**Kick-off: inflatable wiping arm**

We are to build an inflatable two-joint robot arm that wipes a seated person's face and chest with a hand towel. The buyer is an integrator who equips care-robotics trial rooms, one at a time, and takes two arms a year. Hard arms have been refused there, because they move too close to a face.

Shoulder and elbow swing in one vertical plane. With 0.2 kg at the tool, the arm must reach 600 mm from the shoulder axis and draw back to within 320 mm. The shoulder swings from 65 degrees below horizontal to 25 above, at 60 degrees a second. The elbow moves at 30.

Everything that swings from the shoulder weighs 0.7 kg at most, the whole unit 7.5 kg, since one person lifts it onto the stand. From 100 mm beyond the shoulder the arm is soft to the touch, small fittings apart. Even if the controller fails, the tool must not press steadily on a person with more than 40 N. After a stop or a power cut the arm may sink, but no faster than 30 degrees a second. Releasing the stop must not restart it.

The room fixes these things:
- a stand with four M6 threads, 221 mm apart fore and aft and 219 mm across
- a gap of 400 mm beside the chair for the base, motors included
- a 24 V, 5 A desk supply; we rate the arm at 100 W
- air regulated to 25 kPa; nothing in the arm may hold more than 30 kPa
- the customer's own towels, 350 by 350 mm and 55 g, changed for washing without tools

It works indoors, with damp cloths.

Materials and bought parts should stay under 4,000 euros an arm. We are a laboratory-equipment workshop. Two arms a year pay for no moulds or dies, and one technician builds each arm by hand.

# The design

**What the two joints have to carry**

I start with the weight, because it decides where the motors go. The payload at 0.60 m asks 0.2 × 9.81 × 0.60 = 1.2 N m of the shoulder. A forearm of about 0.18 kg at 0.5 m adds 0.9, and the upper link a little more: 2.2 N m in all. The elbow sees about 1.2 N m.

A gear motor at the elbow is the obvious layout. The size I need weighs 1.2 kg. At 350 mm it would load the shoulder with another 4.1 N m, and it breaks the 0.7 kg limit alone. So both motors stay on the base and the elbow is pulled by cords. I buy the same 24 V motor twice, with a 100:1 planetary gearhead: 3.6 N m rated at 60 rpm. One type to buy and stock serves the cost aim.

The upper link is 350 mm long and the tool sits 358 mm along the forearm. With the elbow working from 74 to 143 degrees, the tool's middle lies between 603 and 283 mm from the shoulder.

**Beams of film**

Each link is two skins of 0.4 mm soft PVC, welded along their sides by radio frequency. PVC suits because flanged stems and lay-flat tube are sold in it and weld to it. At 25 kPa the fullest section carries 0.025 × 53 / 0.4 = 3.3 MPa. The film's creep under that must be tested. A link about 42 mm in radius folds at π × 0.025 × 42³ = 5.8 N m, 2.6 times what weight and payload ask. The cords press on the upper link too, 41 mm off its middle; whether it still holds must be worked out with them. The skins are formed warm to their filled shape over simple formers. The upper link's two skins have the same form, so they can share one.

**An elbow without a hinge**

A pinned hinge would put hard cheeks and a pin at face height. I neck the film down instead and let it crease. The neck is a cut length of lay-flat tube, bought rather than formed, which costs almost nothing. Its free shape is straight, so its air opens the elbow, with an estimated 1.5 to 1.9 N m, and the cords only have to bend it.

Two dividers make the elbow a chamber of its own. It reaches 215 mm back into the upper link and 94 mm into the forearm. I make it that long because a full bend squeezes air out of the neck, and the chamber must stay below the links' pressure or the dividers go slack. Its pressure also gives a second reading of the elbow's angle.

Two 1.2 mm aramid cords run 24 mm either side of the middle. Each turns round a small 683 ball bearing 129 mm before the elbow and is tied to an eye 170 mm beyond it. In a full bend a cord wraps that guide by about 126 degrees. A plain guide with a friction of 0.2 would take a third of the pull.

The rollers lift the film with 60 N in a full bend, and with up to 75 N when the elbow is near 126 degrees. A 22 mm cloth band alone lets the air hold down 0.025 × 22 × 95 = 52 N, so a 36 mm doubler goes under it and brings that to 85 N at 25 kPa. The elbow chamber below holds less before a full bend, so the hold must be worked out at its pressure. Elsewhere on the film the cords run in PTFE sheaths, since bare cord would saw it.

**Winding the cord**

At its longest lever, 128 mm, an elbow speed of 30 degrees a second takes 67 mm of cord a second. The shoulder, rising at full speed, slackens the cords by up to 29 mm/s more. A drum lane of 34 mm, with the cord on it, gives 35.2 × π = 111 mm/s at 60 rpm and leaves 15. A 24 mm lane would give 79, and the elbow only about 22 degrees a second while the shoulder rises. Between its lanes the drum is turned down to 24 mm, which saves 0.28 kg.

The motor yields 2.1 N m an ampere above the 0.3 A that it needs to idle. A limit of 1.14 A therefore pulls 1.76 / 0.0176 = 100 N, of which I expect 75 at the elbow. Weight, payload and air ask 2.7 N m there. In a full bend, where the links flatten each other, about 5 N m is needed, and 75 N × 79 mm gives 5.9. With the elbow open the neck's air bears only about 58 N, so the controller holds the cords' pull below that until the links meet.

The cords also stop the elbow from opening too far. Between drum and cuff each carries a 6 mm bead, held by a knot on either side. At 74 degrees the beads meet the cuff's eyelets, whatever the drum pays out. Air, weight and shoulder load them there with at most 4.9 / 0.111 = 44 N together, which the neck bears. In a full bend they run 145 mm toward the drum, and at least 196 mm are free.

**A shoulder held from one side**

The cuff is a split clamp over foam. Four screws free its far half, so a leaking arm lifts out once its cords and air tube are undone. It is printed in ABS, as two a year pay for no mould and a machined clamp would cost more.

The cords' 100 N acts about 92 mm from the shoulder's bearings, which makes 9 N m of tilt. Weight and a side push bring it to about 13. I don't give that to the gearhead. The hub is an aluminium spindle in two 6902 bearings 12 mm apart, which see 1.1 kN of their 2.2. It floats on the keyed motor shaft, which only has to turn it. Pins between hub and housing end the swing at 75 degrees below and 30 above horizontal, and the lower one is the home position.

**A base for a 400 mm gap**

With the motors on opposite sides, the base would be about 464 mm wide. I put the cord's motor behind the shoulder and let both overhang the same side: 355 mm over encoder and shelf. The uprights are 8 mm aluminium, dowelled and screwed from below.

The shelf is 10 mm aluminium, cut by laser, with a narrow tongue that ends short of the link's swing. It weighs 2.1 kg. In steel of the same thickness it would weigh 6 and break the mass limit.

**The tool and the towel**

The forearm ends in an inflated ring that grips a 34 mm acetal handle. The towel wraps over it and tucks into the handle's hollow ends, so it pulls off by hand. The handle ends 4 mm inside the ring on each side, and only cloth stands out. A handle that stood 18 mm out would hold the towel over 20 mm instead of 10, but would put hard acetal against a face. The ring's bed in the forearm bears an estimated 0.3 N m, against the 0.2 of tool and wiping.

**Losing power near a face**

One board in a printed box holds two current-limited bridges, three relays and the pressure sensor. The stop button shuts the bridges off, then the relays drop and short both motors, which brake the fall. A power cut does the same. The third relay holds the other two in. Once it has dropped, only the start button on the box's lid brings it back, so this doesn't hang on the controller.

No wire runs on the arm. Only the cords and one 4 mm air tube cross the shoulder. The box's motor and encoder plugs have 2, 3, 4 and 5 ways and can't be swapped. Each of the four chambers has its own relief, set to 27.5 kPa.

**Building it**

Stems, bands, rollers and eyes go on the single skins first. Dividers and neck are welded into the open bottom skins. The top skins are cemented over those laps, where no electrode can reach, then the side seams are welded and the ring is cemented into its bed. Each chamber is leak-tested alone. Both drives are built on their plates and screwed to the shelf, then the arm is laid in the cuff and the cords are tied with the elbow at 74 degrees and their beads on the eyelets.

**Against the memo**

- Reach: just met as drawn, 603 mm for the 600 asked, and to be measured under load. Drawing back: 283 mm for the 320 asked, as drawn. That the cords can bend it so far isn't shown: it takes an estimated 5 of 5.9 N m, and their new limit is still open.
- Shoulder range: met, 75 below to 30 above, for 65 and 25. Speed: met, as the motor could turn it at 360 degrees a second.
- Elbow speed: bending met, even while the shoulder rises at full speed. The 111 − 29 = 82 mm/s that are left turn the elbow at 37 degrees a second on the longest lever. Opening depends on air and drag: to be tested.
- Payload: met by the shoulder's motor, 2.2 of 3.6 N m. Whether the upper link bears it together with the cords' pull must be worked out. At the elbow the air has only about 0.3 N m in hand when it lifts the load: to be tested.
- Swinging mass: about 0.6 of 0.7 kg. Whole unit: 6.5 to 7 of 7.5 kg. Both are estimates near their limits, so the pieces' masses must be added up and the arm weighed.
- Width: met, 355 of 400 mm. Stand pattern: met, four M6 bolts 221 by 219 mm apart.
- Softness: met along the links, as the hard cuff ends 26 mm beyond the shoulder axis; rollers, eyes and valves remain as small hard fittings. At the tool the acetal handle ends 4 mm inside the ring. Whether a push from the side closes that gap must be tried.
- Push at the tool: missed, because of the cords. Without them, the shoulder and the weight give up to (3.6 + 1.1) / 0.283 = 17 N across the folded arm. Lengthwise it is more. An elbow open to 29 degrees would lie only 60 mm off the line from shoulder to tool, and air and weight alone would thrust with 3.1 / 0.060 = 52 N. The shoulder would add to it like a toggle. So the beads stop the elbow 190 mm off that line, and the shoulder's bridge is limited to 2.0 A, for 3.6 N m, of which about half acts at the elbow: (3.1 + 1.8) / 0.190 = 26 N. The cords' full 75 N, on a lever of 111 mm and against 1.5 N m of air, could draw the tool inward with (8.3 − 1.5 + 1.8) / 0.190 = 45 N, if the neck didn't fold at 58 N of pull first. They also turn the shoulder, with up to 100 × 0.028 = 2.8 N m. A limit for the cords that keeps the push under 40 N everywhere and still bends the elbow fully must be worked out.
- Sinking: about 25 degrees a second, to be tested. There is no holding brake. Restart: met, as releasing the stop leaves the holding relay open until the start button is pressed. Runaway: missed. A hung controller could drive on at 360 degrees a second until someone strikes the stop. A speed guard that trips the relays without the controller must be worked out, with the speeds at which it trips.
- Power: met. Both bridges at their limits take 3.14 A × 24 V = 75 W of the 100, and the logic adds a little. With 3.3 A for the shoulder it would be 107 W.
- Pressure: to be tested. The four reliefs are set to 27.5 kPa, within 2 either way, so they open by 29.5. Set to 30 itself, they would have no margin for their tolerance. Each must be seen to stay shut at the regulator's 25.
- Towel: changing it without tools is met. Its hold in the handle, 10 mm deep, must be tried. Damp cloths: to be tested. The handle's screw and nut lie behind the tucked cloth, where plain steel would rust, so both are stainless.
- Cost: not costed. Prices for all materials and bought parts must be added up against the 4,000 euros before release. The twin motors, bought neck, shared former and printed cuff keep the cost down.

Three more weak spots stay open. The elbow chamber comes close to the links' 25 kPa in a full bend, and the links have no gauge, so they are topped up before use. They need a gauge, and the least pressure that keeps the dividers taut must be worked out. The elbow's stop hangs on its cords, and if both part it goes straight, so it needs a strap of its own. In the last 4 degrees of bend the forearm's valve dents the upper link. Ending the bend at 139 degrees would avoid that and still draw back to 305 mm.

The speed guard, the cords' new limit and the cures for these three are not in the model that follows. Release waits for them all and for the open sums and tests.

design.py (build123d, millimetres) builds the pieces and their assembly, and ends with product, the parts list, where each made piece names the folder of its shop programs. Its other words: bodies: what moves as one, the first standing still; joins: how the copies of a body hold; joints: a tree, each at 0 in the pose drawn; holds_by: the pair that keeps a setting, or hand, or load; stops: copies that meet at the end of a range; couples: gears, screws, belts and cables; cables: drawn only; order: each copy with the way it comes from, and how far; show: about six seconds of the product at work; stands: false if it is held, hung or bolted down; mounted: what a wall, door or bench holds; flexes: a piece that bends as the hinge; bends: pressed aside as the other moves; in_place: wound, tied or threaded where it sits; yearly: how many are made in a year; spec: the ratings, loads, sizes and flows of such a product; drives: what moves each axis; tools: tool points with their payload. Part 1 of 3:

FILE: design.py
"""Inflatable two-axis arm: film links, a necked film elbow drawn by two tendons, a servo motor at the shoulder."""

import functools
import math

from build123d import *


# Axes. In each link's frame x runs along it, y along the axes, and z to the inside of the elbow.
AXIS_Z = 284.5  # shoulder axis over the elbow's underside
UPPER_LENGTH = 350  # shoulder to elbow
DROOP = 48  # upper link below the horizontal, as drawn
BEND = 74  # elbow from straight, as drawn
PIVOT_RISE = 10  # the flexure turns this far inside the links' centre lines
SHOULDER_LIMITS = (-75, 30)  # from the horizontal
ELBOW_LIMITS = (74, 143)  # from straight; the pressure is calibrated over them. A bead on each tendon meets its eyelet and ends the opening; the controller ends the bend

# Film. Rows are (place along the link, half width, half height) of the air inside.
# At 25 kPa it bears 3.3 MPa, and a link folds at 5.8 N m. It is formed to the filled size; its stretch of a tenth is left out
FILM = 0.4
SEAM = 4  # width of a welded edge
SEAM_ANGLE = 84  # a filled skin is an arc of twice this angle, and meets its twin in a slight ridge
WELD_GAP = 0.1  # between films that lap
MOUTH = 36  # elbow to the open end of each link
SLEEVE_LAP = 12  # of the sleeve in each link
DIVIDER_AT, SKIRT = 94, 16  # elbow to the middle of the forearm divider's skirt, and its width
UPPER_DIVIDER_X = 135  # shoulder to the middle of the upper divider's skirt; the elbow chamber is so long that a full bend leaves it under the links' pressure
UPPER_MOUTH = UPPER_LENGTH - MOUTH
BAND_HALF = 47
BANDED = (BAND_HALF, BAND_HALF * math.tan(math.radians(SEAM_ANGLE / 2)))  # under their bands the skins are plain cylinders
NECK_ROWS = [(8, 38, 26), (MOUTH, 38, 28), (MOUTH + SLEEVE_LAP, 39, 31), (68, 42, 37), (86, 45, 40), (104, *BANDED), (152, *BANDED)]  # from the elbow, along both links
UPPER_ROWS = [(-120, 60, 1), (-114, 58, 13), (-104, 56, 25), (-88, 52, 36), (-66, 47, 43), (-48, 46, 45), (38, 46, 45), (80, 52, 51), (120, 53, 52), (155, 52, 50), *((UPPER_LENGTH - x, half, high) for x, half, high in NECK_ROWS[::-1])]
FOREARM_ROWS = [*NECK_ROWS, (240, *BANDED), (280, 46, 41), (310, 46, 36), (335, 46, 27), (352, 46, 14), (362, 46, 1)]
NECK_RADIUS = 31  # centre line of the elbow sleeve
DIVIDER_ROWS = [(17, 0.86), (27, 0.64), (37, 0.38), (43, 0.16)]  # from the skirt's middle, share of its section

# Bands and tendons
BAND = 0.5  # coated cloth
GUIDE_DOUBLER, GUIDE_BAND = (202, 238), (210, 232)
STEM_BAND = (108, 132)
ANCHOR_BAND = (164, 176)
GUIDE_X, ANCHOR_X = sum(GUIDE_BAND) / 2, sum(ANCHOR_BAND) / 2
STRAND_Y = 24  # each strand from the middle plane, across the elbow
TENDON, KNOT, TAIL = 1.2, 3.5, 14
STOP_BEAD = 6  # on each strand, between two knots; it can't pass the cuff's eyelet
SHEATH = 2.5  # white PTFE tube, etched outside so that it takes cement, round each strand wherever it lies on the film, which it would saw
ROLLER_D, ROLLER_W, ROLLER_BORE, ROLLER_INNER = 7, 3, 3, 4.3  # 683 ball bearing
ROLLER_PIN, ROLLER_PLAY, GLUE_PLAY = 8, 0.3, 0.2  # the pin's length; room on each side of the roller, and round the pin
FOOT_T, FOOT_ANGLE, FOOT_RIM = 1.5, 28, 1  # what is sewn to a band: thickness, arc, and distance from the band's edges
STITCH_HOLE, STITCH_ANGLE = 1.2, 20  # two rows, this far apart
EYE_T, EYE_BORE, EYE_WALL = 3, 3, 1.8  # anchor eye
WIRE, WIRE_LAY = 1.4, 70  # the encoders' twisted wires

# End ring and its tool
RING_X = 358
RING_R, RING_BORE, RING_HALF = 35, 34, 26  # outer radius, bore, half length
RING_DRAFT = 4  # the filled ring is round; its sides are drawn with draft
RING_FIN = 2  # width of its seams
RING_Z = -41
SEAT_GROOVE = (3, 1, 2.3)  # half widths at mouth and floor, and depth: takes the ring's seam
HANDLE_D, HANDLE_BORE, HANDLE_HALF, HANDLE_FLOOR = RING_BORE, 28, 22, 5  # two cups in the ring's bore, which end inside the ring
HANDLE_PILOT, HANDLE_BREAK = RING_BORE - 2 * RING_FIN - 0.4, 0.8
TUCK_D, TUCK_DEEP = 29, 33.5  # the towel's bunched cloth, from the ends of its folds to 10 deep in each cup

# Stems
STEM_D, STEM_BORE = 6.5, 4
BARB_D, BARB_NECK, BARB_TIP, BARB_L = 5, 4.4, 3.6, 10  # of each valve's tail
STEM_FLANGE, STEM_FLANGE_T = 14, 1
ROOT_STEM_X, FOREARM_STEM_X = -86, sum(STEM_BAND) / 2
ROOT_STEM_LEAN, ROOT_STEM_RISE, ROOT_STEM_BEND, ROOT_STEM_SWEEP, ROOT_STEM_RUN = 22, 3, 12, 58, 30
FOREARM_STEM_RISE = 18
RING_STEM_Y, RING_STEM_DIP, RING_STEM_RISE = 11, 30, 36
ELBOW_STEM_X, ELBOW_STEM_ROLL, ELBOW_STEM_LEAN = 274, 50, -10  # along the upper link; from straight down to the far side
ELBOW_STEM_BEND, ELBOW_STEM_RUN = 6, 12
AIR_TUBE = 4

# Towel. Its folds run out from the cloth tucked into the handle. Spokes about the handle, from forward over the top: (angle, reach, half width).
CLOTH = 3
TOWEL_X = 250  # its rear edge
TOWEL_SPOKES = [(6, 58, 56), (25, 64, 55), (44, 75, 57), (62, 79, 58), (81, 79, 58), (99, 84, 60), (115, 96, 59), (129, 114, 58), (141, 142, 58), (151, 163, 60), (163, 158, 58), (175, 134, 55), (189, 110, 58), (203, 98, 60), (217, 80, 54), (233, 58, 51), (254, 44, 49), (282, 42, 48), (313, 47, 50), (340, 56, 55)]
TOWEL_FLAT, TOWEL_END = 16, 44  # where the folds start: radius, and distance from the middle plane
TOWEL_PINCH = [(0, 0), (0.1, 0.12), (0.27, 0.6)]  # shares of a spoke's reach beyond the flat, and of its rise over the folds' start
TOWEL_PROFILE = [(0.5, 1), (0.73, 0.89), (0.89, 0.64), (0.975, 0.32), (1, 0)]  # shares of a spoke's reach beyond the flat, and of its half width
HEM_LINE = [(253, -44), (260, -63), (272, -73), (294, -78), (324, -73), (346, -68), (362, -63)]  # x, z: the bound edge of the lap on each side
PIPING = 5
FLAP_LENGTH, FLAP_TOP, FLAP_FOOT = 104, 8, 17  # the hanging corner: between its round ends, and their radii
FLAP_AT, FLAP_SWING = (382, -66, -42), 15

# Cuff
LINER_R, LINER_T = 44.5, 10
LINER_X = (-59, 47)
HEM_T, HEM_W = 6, 20  # the liner's rims
CUFF_R, CUFF_WALL = 52.5, 3.5  # squeezes the foam by 30 to 40% when its ears meet
SADDLE_WALL, LUG_BLEND = 5, 4  # the near half alone leads the tendons' pull into the hub; radius at the root of its lug
CUFF_X = (-38, 26)
EAR_X, EAR_PITCH, EAR_Z, EAR_T, EAR_R = -13, 28, 62, 7, 7
PAD_Y, PAD_HALF = 62, 17  # face for the hub
EYE_X, EYE_Y, EYE_Z = -14, 71, 24  # tendon eyelets
LUG_R, LUG_T = 5.5, 6
EYELET_D, EYELET_BORE, EYELET_BELL = 6, 2.5, 5  # the strand runs in over a mouth of this radius

# Hub and its bearings
HUB_D, HUB_L = 34, 18
HUB_PILOT, HUB_PILOT_L = 14, 2
HUB_PCD, HUB_THREAD = 24, 8.5
HUB_DOWEL, HUB_DOWEL_DEEP = 4, 6  # two carry the torque into the saddle
SADDLE_GRIP, WASHER_D, WASHER_T = 5, 9, 0.8  # under the heads of the hub's screws
MAIN_BORE, MAIN_D, MAIN_W, MAIN_INNER = 15, 28, 7, 19.2  # two 6902 ball bearings
SPINDLE_D, COLLAR_D = 15.007, 19  # k5
SPACER_L, SPACER_BORE = 5, 15.2
CLIP_T, CLIP_GROOVE, CLIP_SLOT, CLIP_EDGE = 1, 14.3, 1.1, 1.4  # DIN 471
CLIP_LUG, CLIP_B, CLIP_HOLE, CLIP_WIDE, CLIP_GAP = 3.6, 2.2, 1.7, 3.4, 3.3
HOUSING_D, HOUSING_PCD, HOUSING_WELL = 52, 42, 5.5
HOUSING_GAP, LIP_T, LIP_D = 1, 2, 25
REGISTER, END_FLOAT = 2, 0.1  # the rear bearing stands so far into the plate, and centres the housing on the gearhead
BEARINGS_L = 2 * MAIN_W + SPACER_L
HOUSING_L = LIP_T + BEARINGS_L - REGISTER
SPINDLE_AT = HUB_L + HOUSING_GAP + LIP_T  # from the saddle
SPINDLE_END = SPINDLE_AT + BEARINGS_L + CLIP_SLOT + CLIP_EDGE
STOP_PIN, STOP_PIN_DEEP, STOP_PIN_Z = 5, 8, 13.5  # one in the hub, between two in the housing
STOP_PIN_ANGLE = -90 - sum(SHOULDER_LIMITS) / 2
STOP_ANGLES = [STOP_PIN_ANGLE + limit + way * math.degrees(math.asin(2 * STOP_PIN / HOUSING_PCD)) for limit, way in zip(SHOULDER_LIMITS, (-1, 1))]
PRESS = 0.02  # a dowel's hole is reamed so much smaller, and for a slip fit so much larger

# Servo gear motor, the same at both joints
GEARHEAD_D, GEARHEAD_L = 48, 50
MOTOR_D, MOTOR_L, END_CAP = 54, 60, 7
ENCODER_R, ENCODER_FLAT, ENCODER_L = 21, 25, 13
BOSS_D, BOSS_L = 25, 2.5
MOTOR_PCD, MOTOR_THREAD = 38, 8
SHAFT_D, SHAFT_L = 8, 32
CARRIER_D, CARRIER_T, CARRIER_AT = 30, 4, 16  # the last planet carrier, behind the gearhead's bearings
KEY_W, KEY_L, KEY_AT, KEY_TOP = 3, 16, 22, 5.2  # DIN 6885
DRIVEN_BORE, KEYWAY_TOP = 8.1, 5.5  # hub and drum float on their shafts; weight and tendon keep each key on one flank
MOTOR_REAR = GEARHEAD_L + MOTOR_L + END_CAP

# Shelf and upright plates
PLATE_W, PLATE_T = 60, 8
PLATE_H, PLATE_AXIS = 160, 108
PLATE_Y = -(PAD_Y + HUB_L + HOUSING_GAP + HOUSING_L)  # the shoulder plate's inner face
SHELF_T = 10
DECK_Z = AXIS_Z - PLATE_AXIS
SHELF_FRONT, BAR_BACK, FOOT_BACK = -148, -95, -62  # the tongue under the plate ends short of the link's swing
DECK_X, DECK_BACK = (-425, -170), 105
SHELF_R = 6
SHELF_BREAK = 0.4  # chamfer on both cut edges, and on the holes' mouths underneath
STAND_BOLTS = [(x, y) for x in (-408, -187) for y in (-131, 88)]  # M6
FOOT_SCREWS, FOOT_DOWELS = (-22, 0, 22), (-11, 11)  # from a plate's middle
FOOT_THREAD, DOWEL_D, DOWEL_L, COUNTERBORE = 12, 3, 12, 4.5
DOWEL_PRESS, DOWEL_SLIP, DOWEL_DEEP = DOWEL_D - PRESS, DOWEL_D + PRESS, 7  # reamed: in the shelf, in the plates

# Tendon drive
DRUM_X, DRUM_AXIS = -250, 122  # behind the shoulder; over the shelf
DRUM_Z = DECK_Z + DRUM_AXIS
DRUM_PLATE_H = 152
DRUM_PLATES = (-112, 88)  # inner faces
DRUM_D, LANE_D, LANE_W = 40, 34, 12
DRUM_WAIST, DRUM_FLANGE = 24, 4  # turned down between the lanes, to save weight; what stays beside each lane
LANE_Y, CORD_Y = EYE_Y + 4, EYE_Y + 7  # each strand is wound from its cross hole inward, toward its eyelet's line
DRUM_Y = DRUM_PLATES[0] + 1  # its driven end
DRUM_L = DRUM_PLATES[1] - 2 - DRUM_Y
DRUM_BORE, KEYWAY_L, RUN_OUT, CORD_HOLE, CORD_MOUTH = 27, 24, 4, 2, 3  # the keyway ends in a cross hole
TURNS, LAY = 3, 0.95 * TENDON  # in each lane as drawn; over both ranges, from 3 to 5
DRUM_COLLAR, JOURNAL_L = 11, 8
BEARING_D, BEARING_W, BEARING_INNER = 22, 7, 12.5  # 608
BEARING_SEAT, BEARING_SHOULDER, JOURNAL_D = 22.02, 18, 8.005  # H7, with retaining compound, and k5
GUARD_R, GUARD_WALL, GUARD_L, GUARD_WINDOW = 20.8, 2.4, 46, (10, 105)
GUARD_LOBES, GUARD_LOBE_R, GUARD_PILOT = [(-18, -29), (18, -29)], 4.5, 2.3
DRUM_RATIO = 6.8  # 145 of cord over the elbow's 69 degrees, on a radius of 17.6

# Tee block of the elbow's air line
TEE_AT = (-222, 40)
TEE_L, TEE_W = 56, 26
TEE_SENSOR, TEE_RELIEF = -10, 9
TEE_SCREWS = [(-21, 7.5), (21, -7.5)]
GALLERY = 4.2
G18_D, G18_PITCH = 9.728, 0.907  # G1/8, ISO 228

# Drive box and board
BOX_AT = (-350, 5)
BOX_W, BOX_L, BOX_H, BOX_WALL, BOX_R = 128, 130, 66, 2, 6
BOX_POSTS = [(x, y) for x in (-57, 57) for y in (-58, 58)]
BOX_FOOT = 4
RIB_PITCH, RIB_W, RIB_H = 36, 4, 8  # two each way under the lid, round the stop button's nut
SOCKET_Z = 40
MOTOR_SOCKETS, ENCODER_SOCKETS = (39, -13), (13, -39)  # shoulder, tendon
INLET_X = 20
START_AT, START_DEEP = (-40, 0), 22  # start button, on the lid
BOARD_W, BOARD_L, BOARD_T, STANDOFF = 120, 84, 1.6, 8
BOARD_HOLES = [(x, y) for x in (-55, 55) for y in (-37, 37)]
BOARD_TOP = STANDOFF + BOARD_T
HEADER_Y, INLET_HEADER, STOP_HEADER, START_HEADER = -32, (20, 33), (0, 33), (-40, 33)
INLET_PITCH, STOP_PITCH, START_PITCH = 5.5, 3, 2.5  # between the two pins of a Mini-Fit Jr, a Micro-Fit and an XH header
SENSOR_AT, SENSOR_BODY, SENSOR_PINS = (50, 6), (9, 15, 10), 3.25  # its middle pin, its body, and the pins from its back
PORT_D, PORT_ROOT, PORT_TIP, PORT_Z = 3, 10, 15.75, 5  # its port lies along the board
USB_Y, USB_W, USB_H = 12, 14, 27
AIR_HOLE_Z = 52

# Metric screws: clearance hole, head diameter, head height, key
METRIC = {3: (3.4, 5.5, 3, 2.5), 4: (4.5, 7, 4, 3), 6: (6.6, 10, 6, 5)}
M4_CLEAR, M4_SINK, M4_WELL = METRIC[4][0], 9, 8

UP = (Align.CENTER, Align.CENTER, Align.MIN)
DOWN = (Align.CENTER, Align.CENTER, Align.MAX)

UPPER = Pos(0, 0, AXIS_Z) * Rot(0, DROOP, 0)
ELBOW = UPPER * Pos(UPPER_LENGTH, 0, PIVOT_RISE) * Rot(0, -BEND / 2, 0)
FOREARM = ELBOW * Rot(0, -BEND / 2, 0) * Pos(0, 0, -PIVOT_RISE)
OVER = Rot(180, 0, 0)


def sin(angle):
    return math.sin(math.radians(angle))


def cos(angle):
    return math.cos(math.radians(angle))


def between(rows, x):
    """The row at x, on curves that pass through the given rows and never overshoot them."""
    rates = [[(v - u) / (b[0] - a[0]) for u, v in zip(a, b)] for a, b in zip(rows, rows[1:])]
    slopes = [rates[0], *([2 * p * q / (p + q) if p * q > 0 else 0 for p, q in zip(a, b)] for a, b in zip(rates, rates[1:])), rates[-1]]
    k = min(max(sum(r[0] <= x for r in rows) - 1, 0), len(rows) - 2)
    h = rows[k + 1][0] - rows[k][0]
    t = (x - rows[k][0]) / h
    return [(1 + 2 * t) * (1 - t) ** 2 * a + t * (1 - t) ** 2 * h * p + t * t * (3 - 2 * t) * b + t * t * (t - 1) * h * q for a, b, p, q in zip(rows[k], rows[k + 1], slopes[k], slopes[k + 1])]


def evenly(rows, count):
    """Rows at even steps along the outline: a loft through uneven sections bulges."""
    fine = [between(rows, rows[0][0] + (rows[-1][0] - rows[0][0]) * k / 1000) for k in range(1001)]
    run = [0]
    for a, b in zip(fine, fine[1:]):
        run.append(run[-1] + math.hypot(b[0] - a[0], max(abs(v - u) for u, v in zip(a[1:], b[1:]))))
    return [fine[min(range(1001), key=lambda i: abs(run[i] - run[-1] * k / (count - 1)))] for k in range(count)]


def grown(rows, by):
    """The rows of a surface that lies so far outside these."""
    near = [(rows[max(k - 1, 0)], rows[min(k + 1, len(rows) - 1)]) for k in range(len(rows))]
    return [(r[0], *(r[i] + by * math.hypot(1, (b[i] - a[i]) / (b[0] - a[0])) for i in range(1, len(r)))) for r, (a, b) in zip(rows, near)]


def on_arch(half, high, angle):
    """(y, z) on a skin's section, at an angle from its crown."""
    return half * sin(angle) / sin(SEAM_ANGLE), high * (cos(angle) - cos(SEAM_ANGLE)) / (1 - cos(SEAM_ANGLE))


def arch(x, half, high, lift=0):
    """A filled skin's section across x, from seam to seam."""
    points = [Vector(x, *on_arch(half, high, SEAM_ANGLE * k / 4)) + (0, 0, lift) for k in range(-4, 5)]
    step = math.radians(SEAM_ANGLE / 4)
    ways = [Vector(0, half * cos(SEAM_ANGLE) / sin(SEAM_ANGLE), way * high * sin(SEAM_ANGLE) / (1 - cos(SEAM_ANGLE))) * step for way in (1, -1)]
    return Edge.make_spline(points, ways, parameters=list(range(9)), scale=False)


def closed(edge):
    """The face between a section and its chord."""
    return Face(Wire([edge, Edge.make_line(edge @ 1, edge @ 0)]))


def filled(rows, by=0):
    """Half of a link as a solid: the air in it."""
    with BuildPart() as half:
        loft([closed(arch(*row)) for row in grown(rows, by)])
    return half.part


def skin_point(rows, x, y, lift=0):
    """A point so far over the outside of a top skin."""
    _, half, high = between(rows, x)
    half, high = half + FILM + lift, high + FILM + lift
    return (x, y, on_arch(half, high, math.degrees(math.asin(y / half * sin(SEAM_ANGLE))))[1])


UPPER_SECTIONS = evenly(UPPER_ROWS, 40)
FOREARM_SECTIONS = evenly(FOREARM_ROWS, 32)


def seam_edge(rows, x0, x1):
    """Points along the outer edge of a side seam."""
    return [(x, between(rows, x)[1] + SEAM) for x in (x0 + (x1 - x0) * k / 24 for k in range(25))]


def upper_outline():
    """The upper link's skins in plan, with their seams."""
    edge = seam_edge(UPPER_ROWS, UPPER_ROWS[0][0] - SEAM, UPPER_MOUTH)
    with BuildSketch() as plan:
        with BuildLine():
            Spline(edge)
            Polyline((edge[0][0], 0), edge[0])
            Polyline(edge[-1], (UPPER_MOUTH, 0))
            mirror(about=Plane.XZ)
        make_face()
    return plan.sketch


def forearm_outline():
    """The forearm's skins in plan, with their seams."""
    end = FOREARM_ROWS[-1][0] + SEAM
    edge = seam_edge(FOREARM_ROWS, MOUTH, end)
    with BuildSketch() as plan:
        with BuildLine():
            Spline(edge)
            Polyline((MOUTH, 0), edge[0])
            Polyline(edge[-1], (end, 0))
            mirror(about=Plane.XZ)
        make_face()
    return plan.sketch


def ring_bed(by):
    """The hollow in the forearm's bottom skin that the ring lies in, or all within a surface so far beyond it"""
    mouth, floor, deep = SEAT_GROOVE
    radius = lambda y: RING_R + WELD_GAP + by - y * sin(RING_DRAFT) / cos(RING_DRAFT)
    side = [(radius(0) + deep, floor + by / 2), (radius(mouth + by / 2), mouth + by / 2), (radius(2 * RING_HALF), 2 * RING_HALF), (0, 2 * RING_HALF)]
    with BuildPart() as bed:
        with BuildSketch(Plane((RING_X, 0, -RING_Z), x_dir=(0, 0, 1), z_dir=(-1, 0, 0))):
            Polygon(*side, *((r, -y) for r, y in side[::-1]), align=None)
        revolve(axis=Axis((RING_X, 0, -RING_Z), (0, 1, 0)))
    return bed.part


def stem_seat(rows, x, roll=0, lean=0):
    """Where a stem stands on a skin; z points out of the film."""
    _, half, high = between(rows, x)
    return Pos(x, *on_arch(half + FILM, high + FILM, roll)) * Rot(-roll, -lean, 0)


ROOT_SEAT = stem_seat(UPPER_ROWS, ROOT_STEM_X, lean=ROOT_STEM_LEAN)
ELBOW_SEAT = stem_seat(UPPER_ROWS, ELBOW_STEM_X, roll=-ELBOW_STEM_ROLL, lean=ELBOW_STEM_LEAN)
FOREARM_SEAT = stem_seat(FOREARM_ROWS, FOREARM_STEM_X)


def link_air(sections, bedded=False):
    """The air under a skin."""
    with BuildPart() as air:
        add(filled(sections))
        if bedded:
            add(ring_bed(FILM), mode=Mode.SUBTRACT)
    return air.part


def link_skin(sections, outline, seat=None, bedded=False):
    """One of a link's two skins, closed like a pillow at one end and open toward the elbow."""
    outside = grown(sections, FILM)
    tip, way = (0, -1) if sections[0][2] < sections[-1][2] else (-1, 1)
    outside[tip] = (sections[tip][0] + way * FILM / 2, sections[tip][1] + FILM, sections[tip][2] + FILM)
    with BuildPart() as skin:
        loft([closed(arch(*row)) for row in outside])
        if bedded:
            add(ring_bed(0), mode=Mode.SUBTRACT)
        extrude(outline, amount=FILM, dir=(0, 0, 1))
        add(link_air(sections, bedded), mode=Mode.SUBTRACT)
        extrude(outline, amount=2 * LINER_R, dir=(0, 0, 1), mode=Mode.INTERSECT)
        if seat:
            with Locations(seat):
                Cylinder(STEM_BORE / 2, STEM_D, mode=Mode.SUBTRACT)
    return skin.part


def make_upper_top_skin():
    return link_skin(UPPER_SECTIONS, upper_outline(), ROOT_SEAT)


def make_upper_bottom_skin():
    return link_skin(UPPER_SECTIONS, upper_outline(), ELBOW_SEAT)


def make_forearm_top_skin():
    return link_skin(FOREARM_SECTIONS, forearm_outline(), FOREARM_SEAT)


def make_forearm_bottom_skin():
    """The ring is bedded in it over 45 by 34, with the forearm's air behind; that bears 0.3 N m before the film slackens, and tool and wiping ask 0.2."""
    return link_skin(FOREARM_SECTIONS, forearm_outline(), bedded=True)


def lens(half, high, z):
    """A link's whole section, lying at height z with its seams on the x axis."""
    top = (Pos(0, 0, z) * Rot(0, 0, 90) * Rot(0, -90, 0) * arch(0, half, high))
    return Face(Wire([top, top.mirror(Plane.XZ)]))


def divider_body(rows, x, way, inset, below=0):
    """All within a surface so far inside a link's skins; z = 0 is the middle of the skirt, at x along the link, and z runs that way, toward the elbow."""
    rim, lip = ([v - inset for v in between(rows, x + way * z)[1:]] for z in (-SKIRT / 2 - below, SKIRT / 2))
    cone = [(SKIRT / 2, *lip), *((z - inset * (1 - share), lip[0] * share, lip[1] * share) for z, share in DIVIDER_ROWS)]
    with BuildPart() as body:
        loft([lens(*rim, -SKIRT / 2 - below), lens(*lip, SKIRT / 2)])
        loft([lens(half, high, z) for z, half, high in evenly(cone, 8)])
    return body.part


def divider(rows, x, way):
    """Shuts a link off from the elbow chamber; both skins lap its skirt, and the link's higher pressure keeps it taut"""
    with BuildPart() as cup:
        add(divider_body(rows, x, way, WELD_GAP))
        add(divider_body(rows, x, way, WELD_GAP + FILM, 1), mode=Mode.SUBTRACT)
    return cup.part


def make_upper_divider():
    return divider(UPPER_ROWS, UPPER_DIVIDER_X, 1)


def make_divider():
    return divider(NECK_ROWS, DIVIDER_AT, -1)


NECK_SHIFT = (NECK_RADIUS - PIVOT_RISE) * sin(BEND / 2) / cos(BEND / 2)  # elbow to the end of the bend, along a link


def along_sleeve(back):
    """The section plane so far from the elbow, in the elbow's frame: through the bend, then along a link."""
    turn = math.copysign(min(abs(back) / NECK_SHIFT, 1) * BEND / 2, back)
    centre = (NECK_RADIUS - PIVOT_RISE) / cos(BEND / 2)
    return Pos(0, 0, centre) * Rot(0, -turn, 0) * Pos(math.copysign(max(abs(back) - NECK_SHIFT, 0), back), 0, -NECK_RADIUS)


def sleeve_body(inset, beyond=0):
    """All within a surface so far inside the links' skins: a lap and a straight on each side of the bend."""
    side = [NECK_SHIFT, (NECK_SHIFT + MOUTH) / 2, MOUTH, MOUTH + SLEEVE_LAP / 2, MOUTH + SLEEVE_LAP + beyond]
    with BuildPart() as body:
        for stretch in ([-back for back in side[::-1]], [NECK_SHIFT * k / 3 for k in range(-3, 4)], side):
            loft([along_sleeve(back) * Rot(0, 90, 90) * lens(*(v - inset for v in neck(back)), 0) for back in stretch])
    return body.part


def neck(back):
    """Half width and half height, so far from the elbow."""
    return between(NECK_ROWS, max(abs(back), NECK_ROWS[0][0]))[1:]


def sleeve_seam():
    """The sleeve's folded edges, which the side seams run on along, round the elbow from one link to the other."""
    side = [NECK_SHIFT, MOUTH - WELD_GAP]
    with BuildPart() as seam:
        for stretch in ([-back for back in side[::-1]], [NECK_SHIFT * k / 3 for k in range(-3, 4)], side):
            loft([along_sleeve(back) * Face(Wire.make_rect(2 * (neck(back)[0] + SEAM), 2 * FILM, Plane.YZ)) for back in stretch])
    return seam.part


def make_elbow_sleeve():
    """The elbow's flexure: a cut length of lay-flat tube. Its free shape is straight, so its air opens the elbow, with 1.5 to 1.9 N m.
    The tendon holds it bent; the spare film that folds into the crease is left out"""
    with BuildPart() as sleeve:
        add(sleeve_body(WELD_GAP))
        add(sleeve_seam())
        add(sleeve_body(WELD_GAP + FILM, 1), mode=Mode.SUBTRACT)
    return sleeve.part


SKIN_R = BAND_HALF / sin(SEAM_ANGLE)  # under a band
SKIN_Z = -SKIN_R * cos(SEAM_ANGLE)  # its centre
BAND_ANGLE = 2 * SEAM_ANGLE - 4


def band_radius(layers):
    """Of what lies on a skin, over so many bands."""
    return SKIN_R + FILM + WELD_GAP + layers * (BAND + WELD_GAP)


def band(span, layers=0):
    """A flat strip of coated cloth, which doesn't stretch, laid over a top skin from seam to seam; its origin is the centre of that arc."""
    return laid_arc(band_radius(layers), BAND, span[1] - span[0], BAND_ANGLE)


def make_guide_doubler():
    """Spreads the rollers' lift of 60 N over enough of the link's air to bear it."""
    return band(GUIDE_DOUBLER)


def make_guide_band():
    return band(GUIDE_BAND, 1)


def make_anchor_band():
    return band(ANCHOR_BAND)


def make_stem_band():
    with BuildPart() as strip:
        add(band(STEM_BAND))
        with Locations((FOREARM_STEM_X - STEM_BAND[0], 0, 0)):
            Hole(STEM_BORE / 2)
    return strip.part


def on_band(layers, y):
    """Height of the outermost of so many bands, so far from the middle plane."""
    return SKIN_Z + math.sqrt(band_radius(layers) ** 2 - y ** 2)


def sewn_foot(span, layers):
    """A curved foot with two rows of stitch holes, under a strand; x = 0 is the middle of its band."""
    radius, length = band_radius(layers), span[1] - span[0] - 2 * FOOT_RIM
    lean = math.degrees(math.asin(STRAND_Y / radius))
    with BuildPart() as foot:
        with Locations(Location((-length / 2, 0, SKIN_Z), (-lean, 0, 0))):
            add(laid_arc(radius, FOOT_T, length, FOOT_ANGLE))
        fillet(foot.edges().filter_by(lambda e: abs(e.length - FOOT_T) < 0.01), FOOT_T)
        with Locations(*(Location((0, 0, SKIN_Z), (way * STITCH_ANGLE / 2 - lean, 0, 0)) * Pos(0, 0, radius + FOOT_T) for way in (-1, 1))):
            with GridLocations(length / 2, 0, 2, 1):
                Hole(STITCH_HOLE / 2)
    return foot.part


GUIDE_FLOOR = on_band(2, STRAND_Y) + 2
ROLLER_Z = GUIDE_FLOOR + (SHEATH + TENDON + ROLLER_D) / 2
ANCHOR_Z = on_band(1, STRAND_Y) + FOOT_T + EYE_BORE


def standing(top, radius, half, thick, layers):
    """A lug on a foot: round about a cross hole at height top, and spreading to its base."""
    with BuildPart() as lug:
        with BuildSketch(Plane.XZ.offset(-STRAND_Y)):
            with BuildLine():
                Line((-half, on_band(layers, STRAND_Y + thick / 2)), (half, on_band(layers, STRAND_Y + thick / 2)))
                CenterArc((0, top), radius, 0, 180)
            make_hull()
        extrude(amount=thick / 2, both=True)
        with Locations((0, 0, SKIN_Z)):
            Cylinder(band_radius(layers) + FOOT_T / 2, 4 * half, rotation=(0, 90, 0), mode=Mode.SUBTRACT)
    return lug.part


def make_guide_block():
    """Holds the roller that a strand turns round as it leaves the upper link; the sheath ends between its cheeks. Both ends are alike, so it serves either side."""
    half = (GUIDE_BAND[1] - GUIDE_BAND[0]) / 2 - 2 * FOOT_RIM
    with BuildPart() as block:
        add(standing(ROLLER_Z, ROLLER_D / 2 + 0.2, half, ROLLER_PIN, 2))
        with Locations((0, STRAND_Y, GUIDE_FLOOR)):
            Box(3 * half, ROLLER_W + 2 * ROLLER_PLAY, 2 * ROLLER_D, align=UP, mode=Mode.SUBTRACT)
        with Locations(Location((0, STRAND_Y, ROLLER_Z), (90, 0, 0))):
            Cylinder((ROLLER_BORE + GLUE_PLAY) / 2, ROLLER_PIN, mode=Mode.SUBTRACT)
        add(sewn_foot(GUIDE_BAND, 2))
    return block.part


def make_anchor_eye():
    """A strand is tied through it in a loop, which turns in the eye as the elbow bends."""
    with BuildPart() as eye:
        add(sewn_foot(ANCHOR_BAND, 1))
        add(standing(ANCHOR_Z, EYE_BORE / 2 + EYE_WALL, EYE_BORE + FOOT_RIM, EYE_T, 1))
        with Locations(Location((0, STRAND_Y, ANCHOR_Z), (90, 0, 0))):
            Cylinder(EYE_BORE / 2, EYE_T, mode=Mode.SUBTRACT)
        fillet(eye.edges().filter_by(GeomType.CIRCLE).filter_by(lambda e: abs(e.radius - EYE_BORE / 2) < 0.01 and e.is_closed), EYE_T / 3)
    return eye.part


def ring_section(by):
    """Half of the ring's air, or all within a surface so far outside it, in the x-z plane."""
    inner, outer = RING_BORE / 2 + FILM - by, RING_R - FILM + by
    crown = (outer - inner) / 2 - RING_HALF * sin(RING_DRAFT)
    high = RING_HALF - FILM + by
    lean = high * sin(RING_DRAFT) / cos(RING_DRAFT)
    with BuildSketch(Plane.XZ) as section:
        Polygon((inner, 0), (outer, 0), (outer - lean, high), (inner + lean, high), align=None)
        fillet(section.vertices().group_by(Axis.Y)[-1], crown - 0.5)
    return section.sketch


RING_SEAT = Rot(0, 0, 180 - RING_STEM_DIP) * Pos(RING_R - RING_STEM_Y * sin(RING_DRAFT), 0, RING_STEM_Y) * Rot(0, 90 - RING_DRAFT, 0)


def ring_skin(stem):
    with BuildPart() as skin:
        revolve(ring_section(FILM), Axis.Z)
        with BuildSketch():
            Circle(RING_R + RING_FIN)
            Circle(RING_BORE / 2 - RING_FIN, mode=Mode.SUBTRACT)
        extrude(amount=FILM)
        revolve(ring_section(0), Axis.Z, mode=Mode.SUBTRACT)
        if stem:
            with Locations(RING_SEAT):
                Cylinder(STEM_BORE / 2, 6, mode=Mode.SUBTRACT)
    return skin.part


def make_ring_near_skin():
    return ring_skin(False)


def make_ring_far_skin():
    return ring_skin(True)


def make_handle_cup():
    """Half of the towel's handle; two are screwed together on the ring's inner seam, and the towel is tucked into their hollows. z = 0 is the ring's middle."""
    with BuildPart() as cup:
        with Locations((0, 0, HANDLE_HALF)):
            Cylinder(HANDLE_D / 2, HANDLE_HALF - FILM, align=DOWN)
        chamfer(cup.edges().filter_by(GeomType.CIRCLE), HANDLE_BREAK)
        Cylinder(HANDLE_PILOT / 2, HANDLE_FLOOR, align=UP)
        with Locations((0, 0, HANDLE_HALF)):
            CounterBoreHole(M4_CLEAR / 2, HANDLE_BORE / 2, HANDLE_HALF - HANDLE_FLOOR)
    return cup.part


def stem(seat, film, rise, bend=0, angle=0, run=0):
    """A soft tube on a flange that lies on the film: straight up, then bent toward x (back, if the angle is negative), then straight again."""
    with BuildPart() as tube:
        with Locations(seat * Pos(0, 0, STEM_FLANGE_T)):
            Cylinder(STEM_FLANGE / 2, 4 * STEM_FLANGE_T, align=DOWN)
        with BuildLine(Plane(seat * Plane.XZ.location)) as way:
            leg = Line((0, -STEM_D), (0, rise))
            if bend:
                leg = JernArc(leg @ 1, leg % 1, bend, -angle)
            if run:
                Line(leg @ 1, leg @ 1 + leg % 1 * run)
        for size, mode in ((STEM_D, Mode.ADD), (STEM_BORE, Mode.SUBTRACT)):
            with BuildSketch(Plane(seat).offset(-STEM_D)):
                Circle(size / 2)
            sweep(path=way.line, mode=mode)
        add(film, mode=Mode.SUBTRACT)
    return tube.part


def stem_mouth(seat, rise, bend=0, angle=0, run=0):
    """The open end of such a stem; z points out of it."""
    side = math.copysign(bend, angle)
    return seat * Pos(side, 0, rise) * Rot(0, angle, 0) * Pos(-side, 0, run)


ROOT_STEM = (ROOT_STEM_RISE, ROOT_STEM_BEND, ROOT_STEM_SWEEP, ROOT_STEM_RUN)
ELBOW_STEM = (2, ELBOW_STEM_BEND, -84, ELBOW_STEM_RUN)


def make_root_stem():
    return stem(ROOT_SEAT, filled(UPPER_SECTIONS, FILM + WELD_GAP / 2), *ROOT_STEM)


def make_elbow_stem():
    return stem(ELBOW_SEAT, filled(UPPER_SECTIONS, FILM + WELD_GAP / 2), *ELBOW_STEM)


def make_forearm_stem():
    with BuildPart() as banded:
        with Locations((FOREARM_STEM_X, 0, SKIN_Z)):
            Cylinder(band_radius(1) - WELD_GAP / 2, 2 * STEM_FLANGE, rotation=(0, 90, 0))
    return stem(FOREARM_SEAT * Pos(0, 0, BAND), banded.part, FOREARM_STEM_RISE)


def make_ring_stem():
    with BuildPart() as film:
        revolve(ring_section(FILM + WELD_GAP / 2), Axis.Z)
    return stem(RING_SEAT, film.part, RING_STEM_RISE)


def barb():
    """A valve's tail, whose ridge stretches the stem by a quarter."""
    with BuildPart() as tail:
        with BuildSketch(Plane.XZ):
            Polygon((0, 0), (0, -BARB_L), (BARB_TIP / 2, -BARB_L), (BARB_D / 2, -BARB_L / 2), (BARB_NECK / 2, -BARB_L / 2), (BARB_NECK / 2, 0), align=None)
        revolve(axis=Axis.Z)
    return tail.part


def make_fill_valve():
    """Brass fill and relief valve with a knurled cap; z = 0 meets the stem's end."""
    with BuildPart() as valve:
        add(barb())
        Cylinder(3.5, 7, align=UP)
        with BuildSketch(Plane.XY.offset(7)):
            Circle(5)
            with PolarLocations(5, 16):
                Circle(0.4, mode=Mode.SUBTRACT)
        extrude(amount=6)
        Cylinder(1.2, BARB_L, align=DOWN, mode=Mode.SUBTRACT)
        with Locations((0, 0, 4.5)):
            Cylinder(0.6, 7, rotation=(90, 0, 0), mode=Mode.SUBTRACT)  # vents, behind the seat
    return valve.part


def make_plug_valve():
    """Plastic fill and relief valve with a cap."""
    with BuildPart() as valve:
        add(barb())
        Cylinder(3.6, 8, align=UP)
        fillet(valve.edges().group_by(Axis.Z)[-1], 1)
        Cylinder(1.2, BARB_L, align=DOWN, mode=Mode.SUBTRACT)
        with Locations((0, 0, 4)):
            Cylinder(0.6, 8, rotation=(90, 0, 0), mode=Mode.SUBTRACT)  # vents, behind the seat
    return valve.part


def towel_ring(place):
    """A closed line round the handle's axis; place gives (radius, y) from a spoke's reach and half width."""
    stops = [(angle, *place(reach, half)) for angle, reach, half in TOWEL_SPOKES]
    return Edge.make_spline([Vector(RING_X + r * cos(angle), y, RING_Z + r * sin(angle)) for angle, r, y in stops], periodic=True, parameters=list(range(len(stops) + 1)))


@functools.cache
def towel_pad():
    """All that lies under the towel."""
    side = [towel_ring(lambda reach, half: (TOWEL_FLAT + out * (reach - TOWEL_FLAT), TOWEL_END + share * (half - TOWEL_END))) for out, share in TOWEL_PINCH]
    side += [towel_ring(lambda reach, half: (TOWEL_FLAT + out * (reach - TOWEL_FLAT), half * share)) for out, share in TOWEL_PROFILE]
    return Solid.make_loft([Wire(ring) for ring in (*side, *(ring.mirror(Plane.XZ) for ring in side[-2::-1]))])


@functools.cache
def towel_outside():
    """All within the towel's outer face."""
    face = towel_pad().faces().sort_by(Face.area)[-1]
    over = lambda u, v: face.position_at(u, v) + face.normal_at(u, v) * CLOTH
    rings = [Edge.make_spline([over(u / 60, v / 32) for u in range(60)], periodic=True, parameters=list(range(61))) for v in range(1, 32)]
    ends = [towel_ring(lambda reach, half: (TOWEL_FLAT, way * (TOWEL_END + CLOTH))) for way in (1, -1)]
    return Solid.make_loft([Wire(ring) for ring in (ends[0], *rings, ends[1])])


@functools.cache
def make_towel():
    """A flat hand towel, wrapped round the forearm's end and the ring and tucked into the handle on both sides; it pulls off for washing.
    Its folds and its lap underneath are drawn closed"""
    with BuildPart() as towel:
        add(towel_outside())
        add(towel_pad(), mode=Mode.SUBTRACT)
        split(bisect_by=Plane.YZ.offset(TOWEL_X))
        with Locations(*(Location((RING_X, way * (TOWEL_END + CLOTH / 2), RING_Z), (90 * way, 0, 0)) for way in (-1, 1))):
            Cylinder(TUCK_D / 2, TUCK_DEEP, align=UP)
    return towel.part


def piping(way):
    """Dark binding along a line. It is folded tape, drawn round"""
    with BuildPart() as cord:
        with BuildSketch(Plane(way @ 0, z_dir=way % 0)):
            Circle(PIPING / 2)
        sweep(path=way)
    return cord.part


def make_rear_binding():
    """Runs round the towel's rear edge; its ends meet underneath."""
    edge = make_towel().faces().filter_by(Plane.YZ).sort_by(Axis.X)[0]
    spots = [(edge.outer_wire() @ (k / 48)) for k in range(48)]
    spots = [p + (edge.inner_wires()[0].closest_points(p)[0] - p) / 2 + Vector(0.6 - PIPING / 2, 0, 0) for p in spots]
    return piping(Edge.make_spline(sorted(spots, key=lambda p: math.atan2(p.Y, p.Z))))


def hem_binding(side):
    spots = [towel_outside().find_intersection_points(Axis((x, side * 100, z), (0, -side, 0)))[0] for x, z in (between(HEM_LINE, HEM_LINE[0][0] + (HEM_LINE[-1][0] - HEM_LINE[0][0]) * (1 - cos(10 * k)) / 2) for k in range(19))]
    return piping(Edge.make_spline([p + n * (PIPING / 2 - 0.8) for p, n in spots]))


def make_near_binding():
    return hem_binding(-1)


def make_far_binding():
    return hem_binding(1)


def flap_outline(by):
    """The hanging corner's rim, or a line so far outside it."""
    top, foot = FLAP_TOP + by, FLAP_FOOT + by
    spread = math.degrees(math.asin((FLAP_FOOT - FLAP_TOP) / FLAP_LENGTH))
    ends = [(x - r * sin(spread), r * cos(spread)) for x, r in ((0, top), (FLAP_LENGTH, foot))]
    with BuildSketch() as rim:
        with BuildLine():
            RadiusArc((-top, 0), ends[0], top)
            Line(*ends)
            RadiusArc(ends[1], (FLAP_LENGTH + foot, 0), foot)
            Line((FLAP_LENGTH + foot, 0), (-top, 0))
        make_face()
    return rim.sketch


def make_flap():
    """The towel's corner, with its white back showing."""
    with BuildPart() as flap:
        revolve(flap_outline(CLOTH), Axis.X, 180)
        revolve(flap_outline(0), Axis.X, 180, mode=Mode.SUBTRACT)
    return flap.part


def make_flap_binding():
    half = flap_outline(CLOTH / 2).edges().filter_by(lambda e: e.center().Y > 1)
    return piping(Pos(0, 0, 0.6 - PIPING / 2) * Wire([*half, *(e.mirror(Plane.XZ) for e in half)]))


def laid_arc(radius, thick, length, angle):
    """A strip of foam or cloth laid round the x axis, over the top."""
    with BuildPart() as strip:
        with BuildSketch(Plane.XY.rotated((90 - angle / 2, 0, 0))):
            with Locations((0, radius)):
                Rectangle(length, thick, align=Align.MIN)
        revolve(axis=Axis.X, revolution_arc=angle)
    return strip.part


LINER_ANGLE, HEM_ANGLE = 178, 359  # the liner's halves leave room for the link's seams


def make_liner():
    return laid_arc(LINER_R, LINER_T, LINER_X[1] - LINER_X[0], LINER_ANGLE)


def make_liner_rim():
    return laid_arc(LINER_R + LINER_T, HEM_T, HEM_W, HEM_ANGLE)


EAR_SCREWS = [(EAR_X + dx, z) for dx in (-EAR_PITCH / 2, EAR_PITCH / 2) for z in (-EAR_Z, EAR_Z)]


def cuff_half(way, wall, lugs):
    """Half of the split clamp round the link, on the near (-1) or far (1) side, with lugs given as (z, bore)."""
    with BuildPart() as half:
        with BuildSketch(Plane.YZ.offset(CUFF_X[0])):
            Circle(CUFF_R + wall)
            if way < 0:
                Rectangle(PAD_Y, 2 * PAD_HALF, align=(Align.MAX, Align.CENTER))
        extrude(amount=CUFF_X[1] - CUFF_X[0])
        with BuildSketch(Plane.XZ):
            with Locations((EAR_X, 0)):
                RectangleRounded(2 * (EAR_X - CUFF_X[0]), 2 * (EAR_Z + EAR_R), 2 * EAR_R)
        extrude(amount=EAR_T, both=True)
        for z, _ in lugs:
            with BuildSketch(Plane.YZ.offset(EYE_X - LUG_T / 2)):
                with Locations((way * (EYE_Y + LINER_R) / 2, z)):
                    SlotCenterToCenter(EYE_Y - LINER_R, 2 * LUG_R)
            extrude(amount=LUG_T)
        split(bisect_by=Plane((0, 0, 0), z_dir=(0, way, 0)))
        Cylinder(CUFF_R, 4 * CUFF_R, rotation=(0, 90, 0), mode=Mode.SUBTRACT)
        for z, bore in lugs:
            with Locations((EYE_X, way * EYE_Y, z)):
                Cylinder(bore / 2, LUG_T, rotation=(0, 90, 0), mode=Mode.SUBTRACT)
        with Locations(*((x, 0, z) for x, z in EAR_SCREWS)):
            Cylinder(M4_CLEAR / 2, 3 * EAR_T, rotation=(90, 0, 0), mode=Mode.SUBTRACT)
    return half.part


def make_saddle():
    """The clamp's near half, which the hub carries on two dowels; its screws' heads and washers are sunk away from the foam."""
    with BuildPart() as saddle:
        add(cuff_half(-1, SADDLE_WALL, [(EYE_Z, EYELET_D)]))
        fillet(saddle.edges().filter_by(Axis.X).filter_by_position(Axis.Z, EYE_Z + LUG_R - 0.1, EYE_Z + LUG_R + 0.1).sort_by(Axis.Y)[-1], LUG_BLEND)
        with Locations(Plane.XZ.offset(PAD_Y)):
            Cylinder(HUB_PILOT / 2 + 0.15, HUB_PILOT_L + 0.5, align=DOWN, mode=Mode.SUBTRACT)
        with Locations(Plane((0, SADDLE_GRIP + EAR_R - PAD_Y, 0), x_dir=(1, 0, 0), z_dir=(0, 1, 0))):
            with PolarLocations(HUB_PCD / 2, 4, 45):
                CounterBoreHole(M4_CLEAR / 2, (WASHER_D + 1) / 2, EAR_R + WASHER_T)
            with PolarLocations(HUB_PCD / 2, 2):
                Hole((HUB_DOWEL + PRESS) / 2)
    return saddle.part


def make_cuff_cap():
    """The clamp's far half, which comes off to change the arm; its second lug holds the elbow's air tube."""
    return cuff_half(1, CUFF_WALL, [(EYE_Z, EYELET_D), (-EYE_Z, AIR_TUBE + 1)])


def make_eyelet():
    """Polished ceramic guide with a trumpet mouth; z = 0 is the underside of its bell."""
    bore, shank, rim = EYELET_BORE / 2, EYELET_D / 2 - 0.05, EYELET_BORE / 2 + EYELET_BELL + 0.5
    with BuildPart() as eyelet:
        with BuildSketch(Plane.XZ) as section:
            Polygon((bore, -LUG_T), (shank, -LUG_T), (shank, 0), (rim, 0), (rim, EYELET_BELL), (bore, EYELET_BELL), align=None)
            fillet(section.vertices().group_by(Axis.X)[0].sort_by(Axis.Y)[-1], EYELET_BELL)
        revolve(axis=Axis.Z)
    return eyelet.part


STOP_PIN_SEAT = Rot(0, 0, STOP_PIN_ANGLE) * Location((HUB_D / 2, 0, STOP_PIN_Z), (0, 90, 0))  # on the hub's rim; z points out


def keyed_bore(length, keyway):
    """The room for a gearhead's shaft and its key."""
    with BuildPart() as room:
        Cylinder(DRIVEN_BORE / 2, length, align=UP)
        Box(KEYWAY_TOP, KEY_W, keyway, align=(Align.MIN, Align.CENTER, Align.MIN))
    return room.part


def make_hub():
    """The shoulder's spindle. It runs in two bearings of its own, 12 apart, which take the 13 N m of tendon, weight and side push with 1.1 kN of their 2.2;
    the gearhead gives it only torque. z = 0 meets the saddle."""
    with BuildPart() as hub:
        Cylinder(HUB_D / 2, HUB_L, align=UP)
        Cylinder(HUB_PILOT / 2, HUB_PILOT_L, align=DOWN)
        Cylinder(COLLAR_D / 2, SPINDLE_AT, align=UP)
        Cylinder(SPINDLE_D / 2, SPINDLE_END, align=UP)
        rims = hub.edges().filter_by(GeomType.CIRCLE)
        chamfer(rims.group_by(Axis.Z)[0] + rims.group_by(Edge.radius)[-1], 0.5)
        chamfer(hub.edges().group_by(Axis.Z)[-1], 0.3)
        with BuildSketch(Plane.XY.offset(SPINDLE_AT + BEARINGS_L)):
            Circle(SPINDLE_D)
            Circle(CLIP_GROOVE / 2, mode=Mode.SUBTRACT)
        extrude(amount=CLIP_SLOT, mode=Mode.SUBTRACT)
        with Locations((0, 0, -HUB_PILOT_L)):
            add(keyed_bore(*[SPINDLE_END + HUB_PILOT_L] * 2), mode=Mode.SUBTRACT)
        with Locations((0, 0, SPINDLE_END)):
            Cone(DRIVEN_BORE / 2, DRIVEN_BORE / 2 + 0.5, 0.5, align=DOWN, mode=Mode.SUBTRACT)
        with PolarLocations(HUB_PCD / 2, 4, 45):
            Cylinder(2, HUB_THREAD, align=UP, mode=Mode.SUBTRACT)  # M4
        with PolarLocations(HUB_PCD / 2, 2):
            Cylinder((HUB_DOWEL - PRESS) / 2, HUB_DOWEL_DEEP, align=UP, mode=Mode.SUBTRACT)
        with Locations(STOP_PIN_SEAT):
            Cylinder((STOP_PIN - PRESS) / 2, STOP_PIN_DEEP, align=DOWN, mode=Mode.SUBTRACT)
    return hub.part


def make_housing():
    """Holds the hub's bearings against the shoulder plate, and the two pins that end its swing; z = 0 faces the hub."""
    with BuildPart() as housing:
        Cylinder(HOUSING_D / 2, HOUSING_L, align=UP)
        with Locations((0, 0, HOUSING_L)):
            CounterBoreHole(LIP_D / 2, MAIN_D / 2, HOUSING_L - LIP_T)  # H7
        rims = housing.edges().filter_by(GeomType.CIRCLE)
        chamfer(rims.group_by(Axis.Z)[-1] + rims.group_by(Edge.radius)[-1].sort_by(Axis.Z)[:1], 0.3)
        with Locations(OVER):
            with PolarLocations(HOUSING_PCD / 2, 4):
                CounterBoreHole(M4_CLEAR / 2, M4_WELL / 2, HOUSING_WELL)
        with Locations(*(Rot(0, 0, angle) * Pos(HOUSING_PCD / 2, 0, 0) for angle in STOP_ANGLES)):
            Cylinder((STOP_PIN - PRESS) / 2, STOP_PIN_DEEP, align=UP, mode=Mode.SUBTRACT)
    return housing.part


def make_spacer():
    """Between the inner rings of the hub's bearings."""
    with BuildPart() as spacer:
        Cylinder(COLLAR_D / 2, SPACER_L, align=UP)
        Hole(SPACER_BORE / 2)
    return spacer.part


def make_circlip():
    """DIN 471 15 x 1, as it sits in its groove."""
    inner, across = CLIP_GROOVE / 2, (CLIP_GAP + CLIP_WIDE) / 2
    down = math.sqrt((inner + CLIP_LUG - CLIP_HOLE) ** 2 - across ** 2)
    with BuildPart() as clip:
        with BuildSketch():
            with Locations((0, 0.2 * CLIP_B)):
                Circle(inner + 0.8 * CLIP_B)
            with Locations((-across, -0.6 * inner), (across, -0.6 * inner)):
                Rectangle(CLIP_WIDE, inner + CLIP_LUG, align=(Align.CENTER, Align.MAX))
            Circle(inner + CLIP_LUG, mode=Mode.INTERSECT)
            Circle(inner, mode=Mode.SUBTRACT)
            Rectangle(CLIP_GAP, inner + 2 * CLIP_LUG, align=(Align.CENTER, Align.MAX), mode=Mode.SUBTRACT)
            with Locations((-across, -down), (across, -down)):
                Circle(CLIP_HOLE / 2, mode=Mode.SUBTRACT)
        extrude(amount=CLIP_T)
    return clip.part

def make_gearhead():
    """Planetary gearhead 100:1 with two ball bearings; its face is z = 0 and its shaft points to +z."""
    with BuildPart() as gearhead:
        Cylinder(GEARHEAD_D / 2, GEARHEAD_L, align=DOWN)
        chamfer(gearhead.edges().filter_by(GeomType.CIRCLE), 0.4)
        with BuildSketch(Plane.XY.offset(-MOTOR_THREAD - 3), Plane.XY.offset(6 - GEARHEAD_L)):
            Circle(GEARHEAD_D / 2)
            Circle(GEARHEAD_D / 2 - 0.4, mode=Mode.SUBTRACT)
        extrude(amount=0.6, mode=Mode.SUBTRACT)  # joints of front cover, ring gear and motor flange
        Cylinder(BOSS_D / 2 - 0.01, BOSS_L, align=UP)
        with PolarLocations(MOTOR_PCD / 2, 4, 45):
            Cylinder(2, MOTOR_THREAD, align=DOWN, mode=Mode.SUBTRACT)
        Cylinder(SHAFT_D / 2 + 0.03, 2 * CARRIER_AT, mode=Mode.SUBTRACT)
        with Locations((0, 0, END_FLOAT - CARRIER_AT)):
            Cylinder(CARRIER_D / 2 + 0.5, CARRIER_T + 2 * END_FLOAT, align=DOWN, mode=Mode.SUBTRACT)
    return gearhead.part


def make_motor_can():
    with BuildPart() as can:
        with Locations((0, 0, -GEARHEAD_L)):
            Cylinder(MOTOR_D / 2, MOTOR_L, align=DOWN)
        chamfer(can.edges().group_by(Axis.Z)[-1], 2)
    return can.part


MOTOR_TAGS = (20, -20)  # angles of the two leads on the end cap


def make_motor_cap():
    """Brush holder and rear bearing, with the outlets of the two leads and the heads of the two tie bolts."""
    with BuildPart() as cap:
        with Locations((0, 0, -MOTOR_REAR)):
            Cylinder(MOTOR_D / 2, END_CAP, align=UP)
        chamfer(cap.edges().filter_by(GeomType.CIRCLE), 0.8)
        with Locations(*(Rot(0, 0, a) * Location((MOTOR_D / 2, 0, END_CAP / 2 - MOTOR_REAR), (0, 90, 0)) for a in MOTOR_TAGS)):
            Cylinder(2.4, 4)
        with Locations(*((0, way * (MOTOR_D / 2 - 3.4), -MOTOR_REAR) for way in (-1, 1))):
            Cylinder(2.2, 1.6, align=DOWN)
            with Locations((0, 0, -1.6)):
                Box(4.4, 0.7, 0.8, align=UP, mode=Mode.SUBTRACT)
    return cap.part


ENCODER_PLUG = (10, 15, 6)


def make_encoder():
    """Optical encoder, 500 lines, under a D-shaped cover; its keyed socket is in the flat side."""
    with BuildPart() as encoder:
        with BuildSketch(Plane.XY.offset(-MOTOR_REAR)):
            Circle(ENCODER_R)
            Rectangle(ENCODER_FLAT, 2 * ENCODER_R, align=(Align.MAX, Align.CENTER))
        extrude(amount=-ENCODER_L)
        fillet(encoder.faces().sort_by(Axis.Z)[0].edges(), 1.5)
        with Locations((-ENCODER_FLAT, 0, -MOTOR_REAR - ENCODER_L / 2)):
            Box(ENCODER_PLUG[0], ENCODER_PLUG[1] + 0.2, ENCODER_PLUG[2] + 0.2, mode=Mode.SUBTRACT)
    return encoder.part


def make_encoder_plug():
    with BuildPart() as plug:
        Box(*ENCODER_PLUG)
        with Locations((-ENCODER_PLUG[0] / 2, 0, 0)):
            with GridLocations(0, 2.54, 1, 5):
                Box(3, 1.8, 1.8, mode=Mode.SUBTRACT)
    return plug.part


def make_motor_shaft():
    """The gearhead's output shaft, with its carrier and its key."""
    with BuildPart() as shaft:
        with Locations((0, 0, -CARRIER_AT)):
            Cylinder(SHAFT_D / 2 - 0.01, SHAFT_L + CARRIER_AT, align=UP)
            Cylinder(CARRIER_D / 2, CARRIER_T, align=DOWN)
        chamfer(shaft.edges().group_by(Axis.Z)[-1], 0.5)
        with BuildSketch(Plane.YZ):
            with Locations((0, KEY_AT)):
                SlotOverall(KEY_L, KEY_W - 0.03, rotation=90)
        extrude(amount=KEY_TOP)
    return shaft.part


def upright(height, axis, bearing=False, guard=False, housing=False):
    """An upright plate: x across, y up from its foot, z = 0 its inner face."""
    with BuildPart() as plate:
        Box(PLATE_W, height, PLATE_T, align=(Align.CENTER, Align.MIN, Align.MIN))
        with Locations(Location((0, axis, 0), (180, 0, 0))):
            if bearing:
                CounterBoreHole(BEARING_SHOULDER / 2, BEARING_SEAT / 2, BEARING_W)  # for a 608
            else:
                Hole(BOSS_D / 2)  # H7, for the gearhead's boss
                if housing:
                    Hole(MAIN_D / 2, REGISTER + END_FLOAT)  # H7, for a 6902
                    with PolarLocations(HOUSING_PCD / 2, 4):
                        Hole(2)  # M4
                with PolarLocations(MOTOR_PCD / 2, 4, 45):
                    CounterSinkHole(M4_CLEAR / 2, M4_SINK / 2, counter_sink_angle=90)
        mouth = plate.edges().filter_by(GeomType.CIRCLE).group_by(Edge.radius)[-1].sort_by(Axis.Z)[0]
        chamfer(mouth, 0.3)
        if guard:
            with Locations(*((x, axis + y, 0) for x, y in GUARD_LOBES)):
                Hole(METRIC[3][0] / 2)
        with Locations(Plane.XZ):
            with Locations(*((x, PLATE_T / 2) for x in FOOT_SCREWS)):
                Cylinder(2, FOOT_THREAD, align=DOWN, mode=Mode.SUBTRACT)  # M4
            with Locations(*((x, PLATE_T / 2) for x in FOOT_DOWELS)):
                Cylinder(DOWEL_SLIP / 2, DOWEL_DEEP, align=DOWN, mode=Mode.SUBTRACT)
    return plate.part


def make_shoulder_plate():
    return upright(PLATE_H, PLATE_AXIS, housing=True)


def make_tendon_plate():
    return upright(DRUM_PLATE_H, DRUM_AXIS, guard=True)


def make_bearing_plate():
    return upright(DRUM_PLATE_H, DRUM_AXIS, bearing=True, guard=True)


FEET = [(0, PLATE_Y - PLATE_T / 2), (DRUM_X, DRUM_PLATES[0] - PLATE_T / 2), (DRUM_X, DRUM_PLATES[1] + PLATE_T / 2)]
SHELF_SCREWS = [(x + dx, y) for x, y in FEET for dx in FOOT_SCREWS]
SHELF_DOWELS = [(x + dx, y) for x, y in FEET for dx in FOOT_DOWELS]
SHELF_M4 = [(TEE_AT[0] + x, TEE_AT[1] + y) for x, y in TEE_SCREWS] + [(BOX_AT[0] + x, BOX_AT[1] + y) for x, y in BOX_POSTS]
SHELF_M3 = [(BOX_AT[0] + x, BOX_AT[1] + y) for x, y in BOARD_HOLES]


def shelf_outline():
    nose = PLATE_W / 2
    with BuildSketch() as plan:
        Polygon((DECK_X[0], SHELF_FRONT), (nose, SHELF_FRONT), (nose, FOOT_BACK), (-nose, FOOT_BACK), (-nose, BAR_BACK), (DECK_X[1], BAR_BACK), (DECK_X[1], DECK_BACK), (DECK_X[0], DECK_BACK), align=None)
        fillet(plan.vertices().filter_by(lambda v: v.X < nose), SHELF_R)
        fillet(plan.vertices().group_by(Axis.X)[-1], 1)
    return plan.sketch
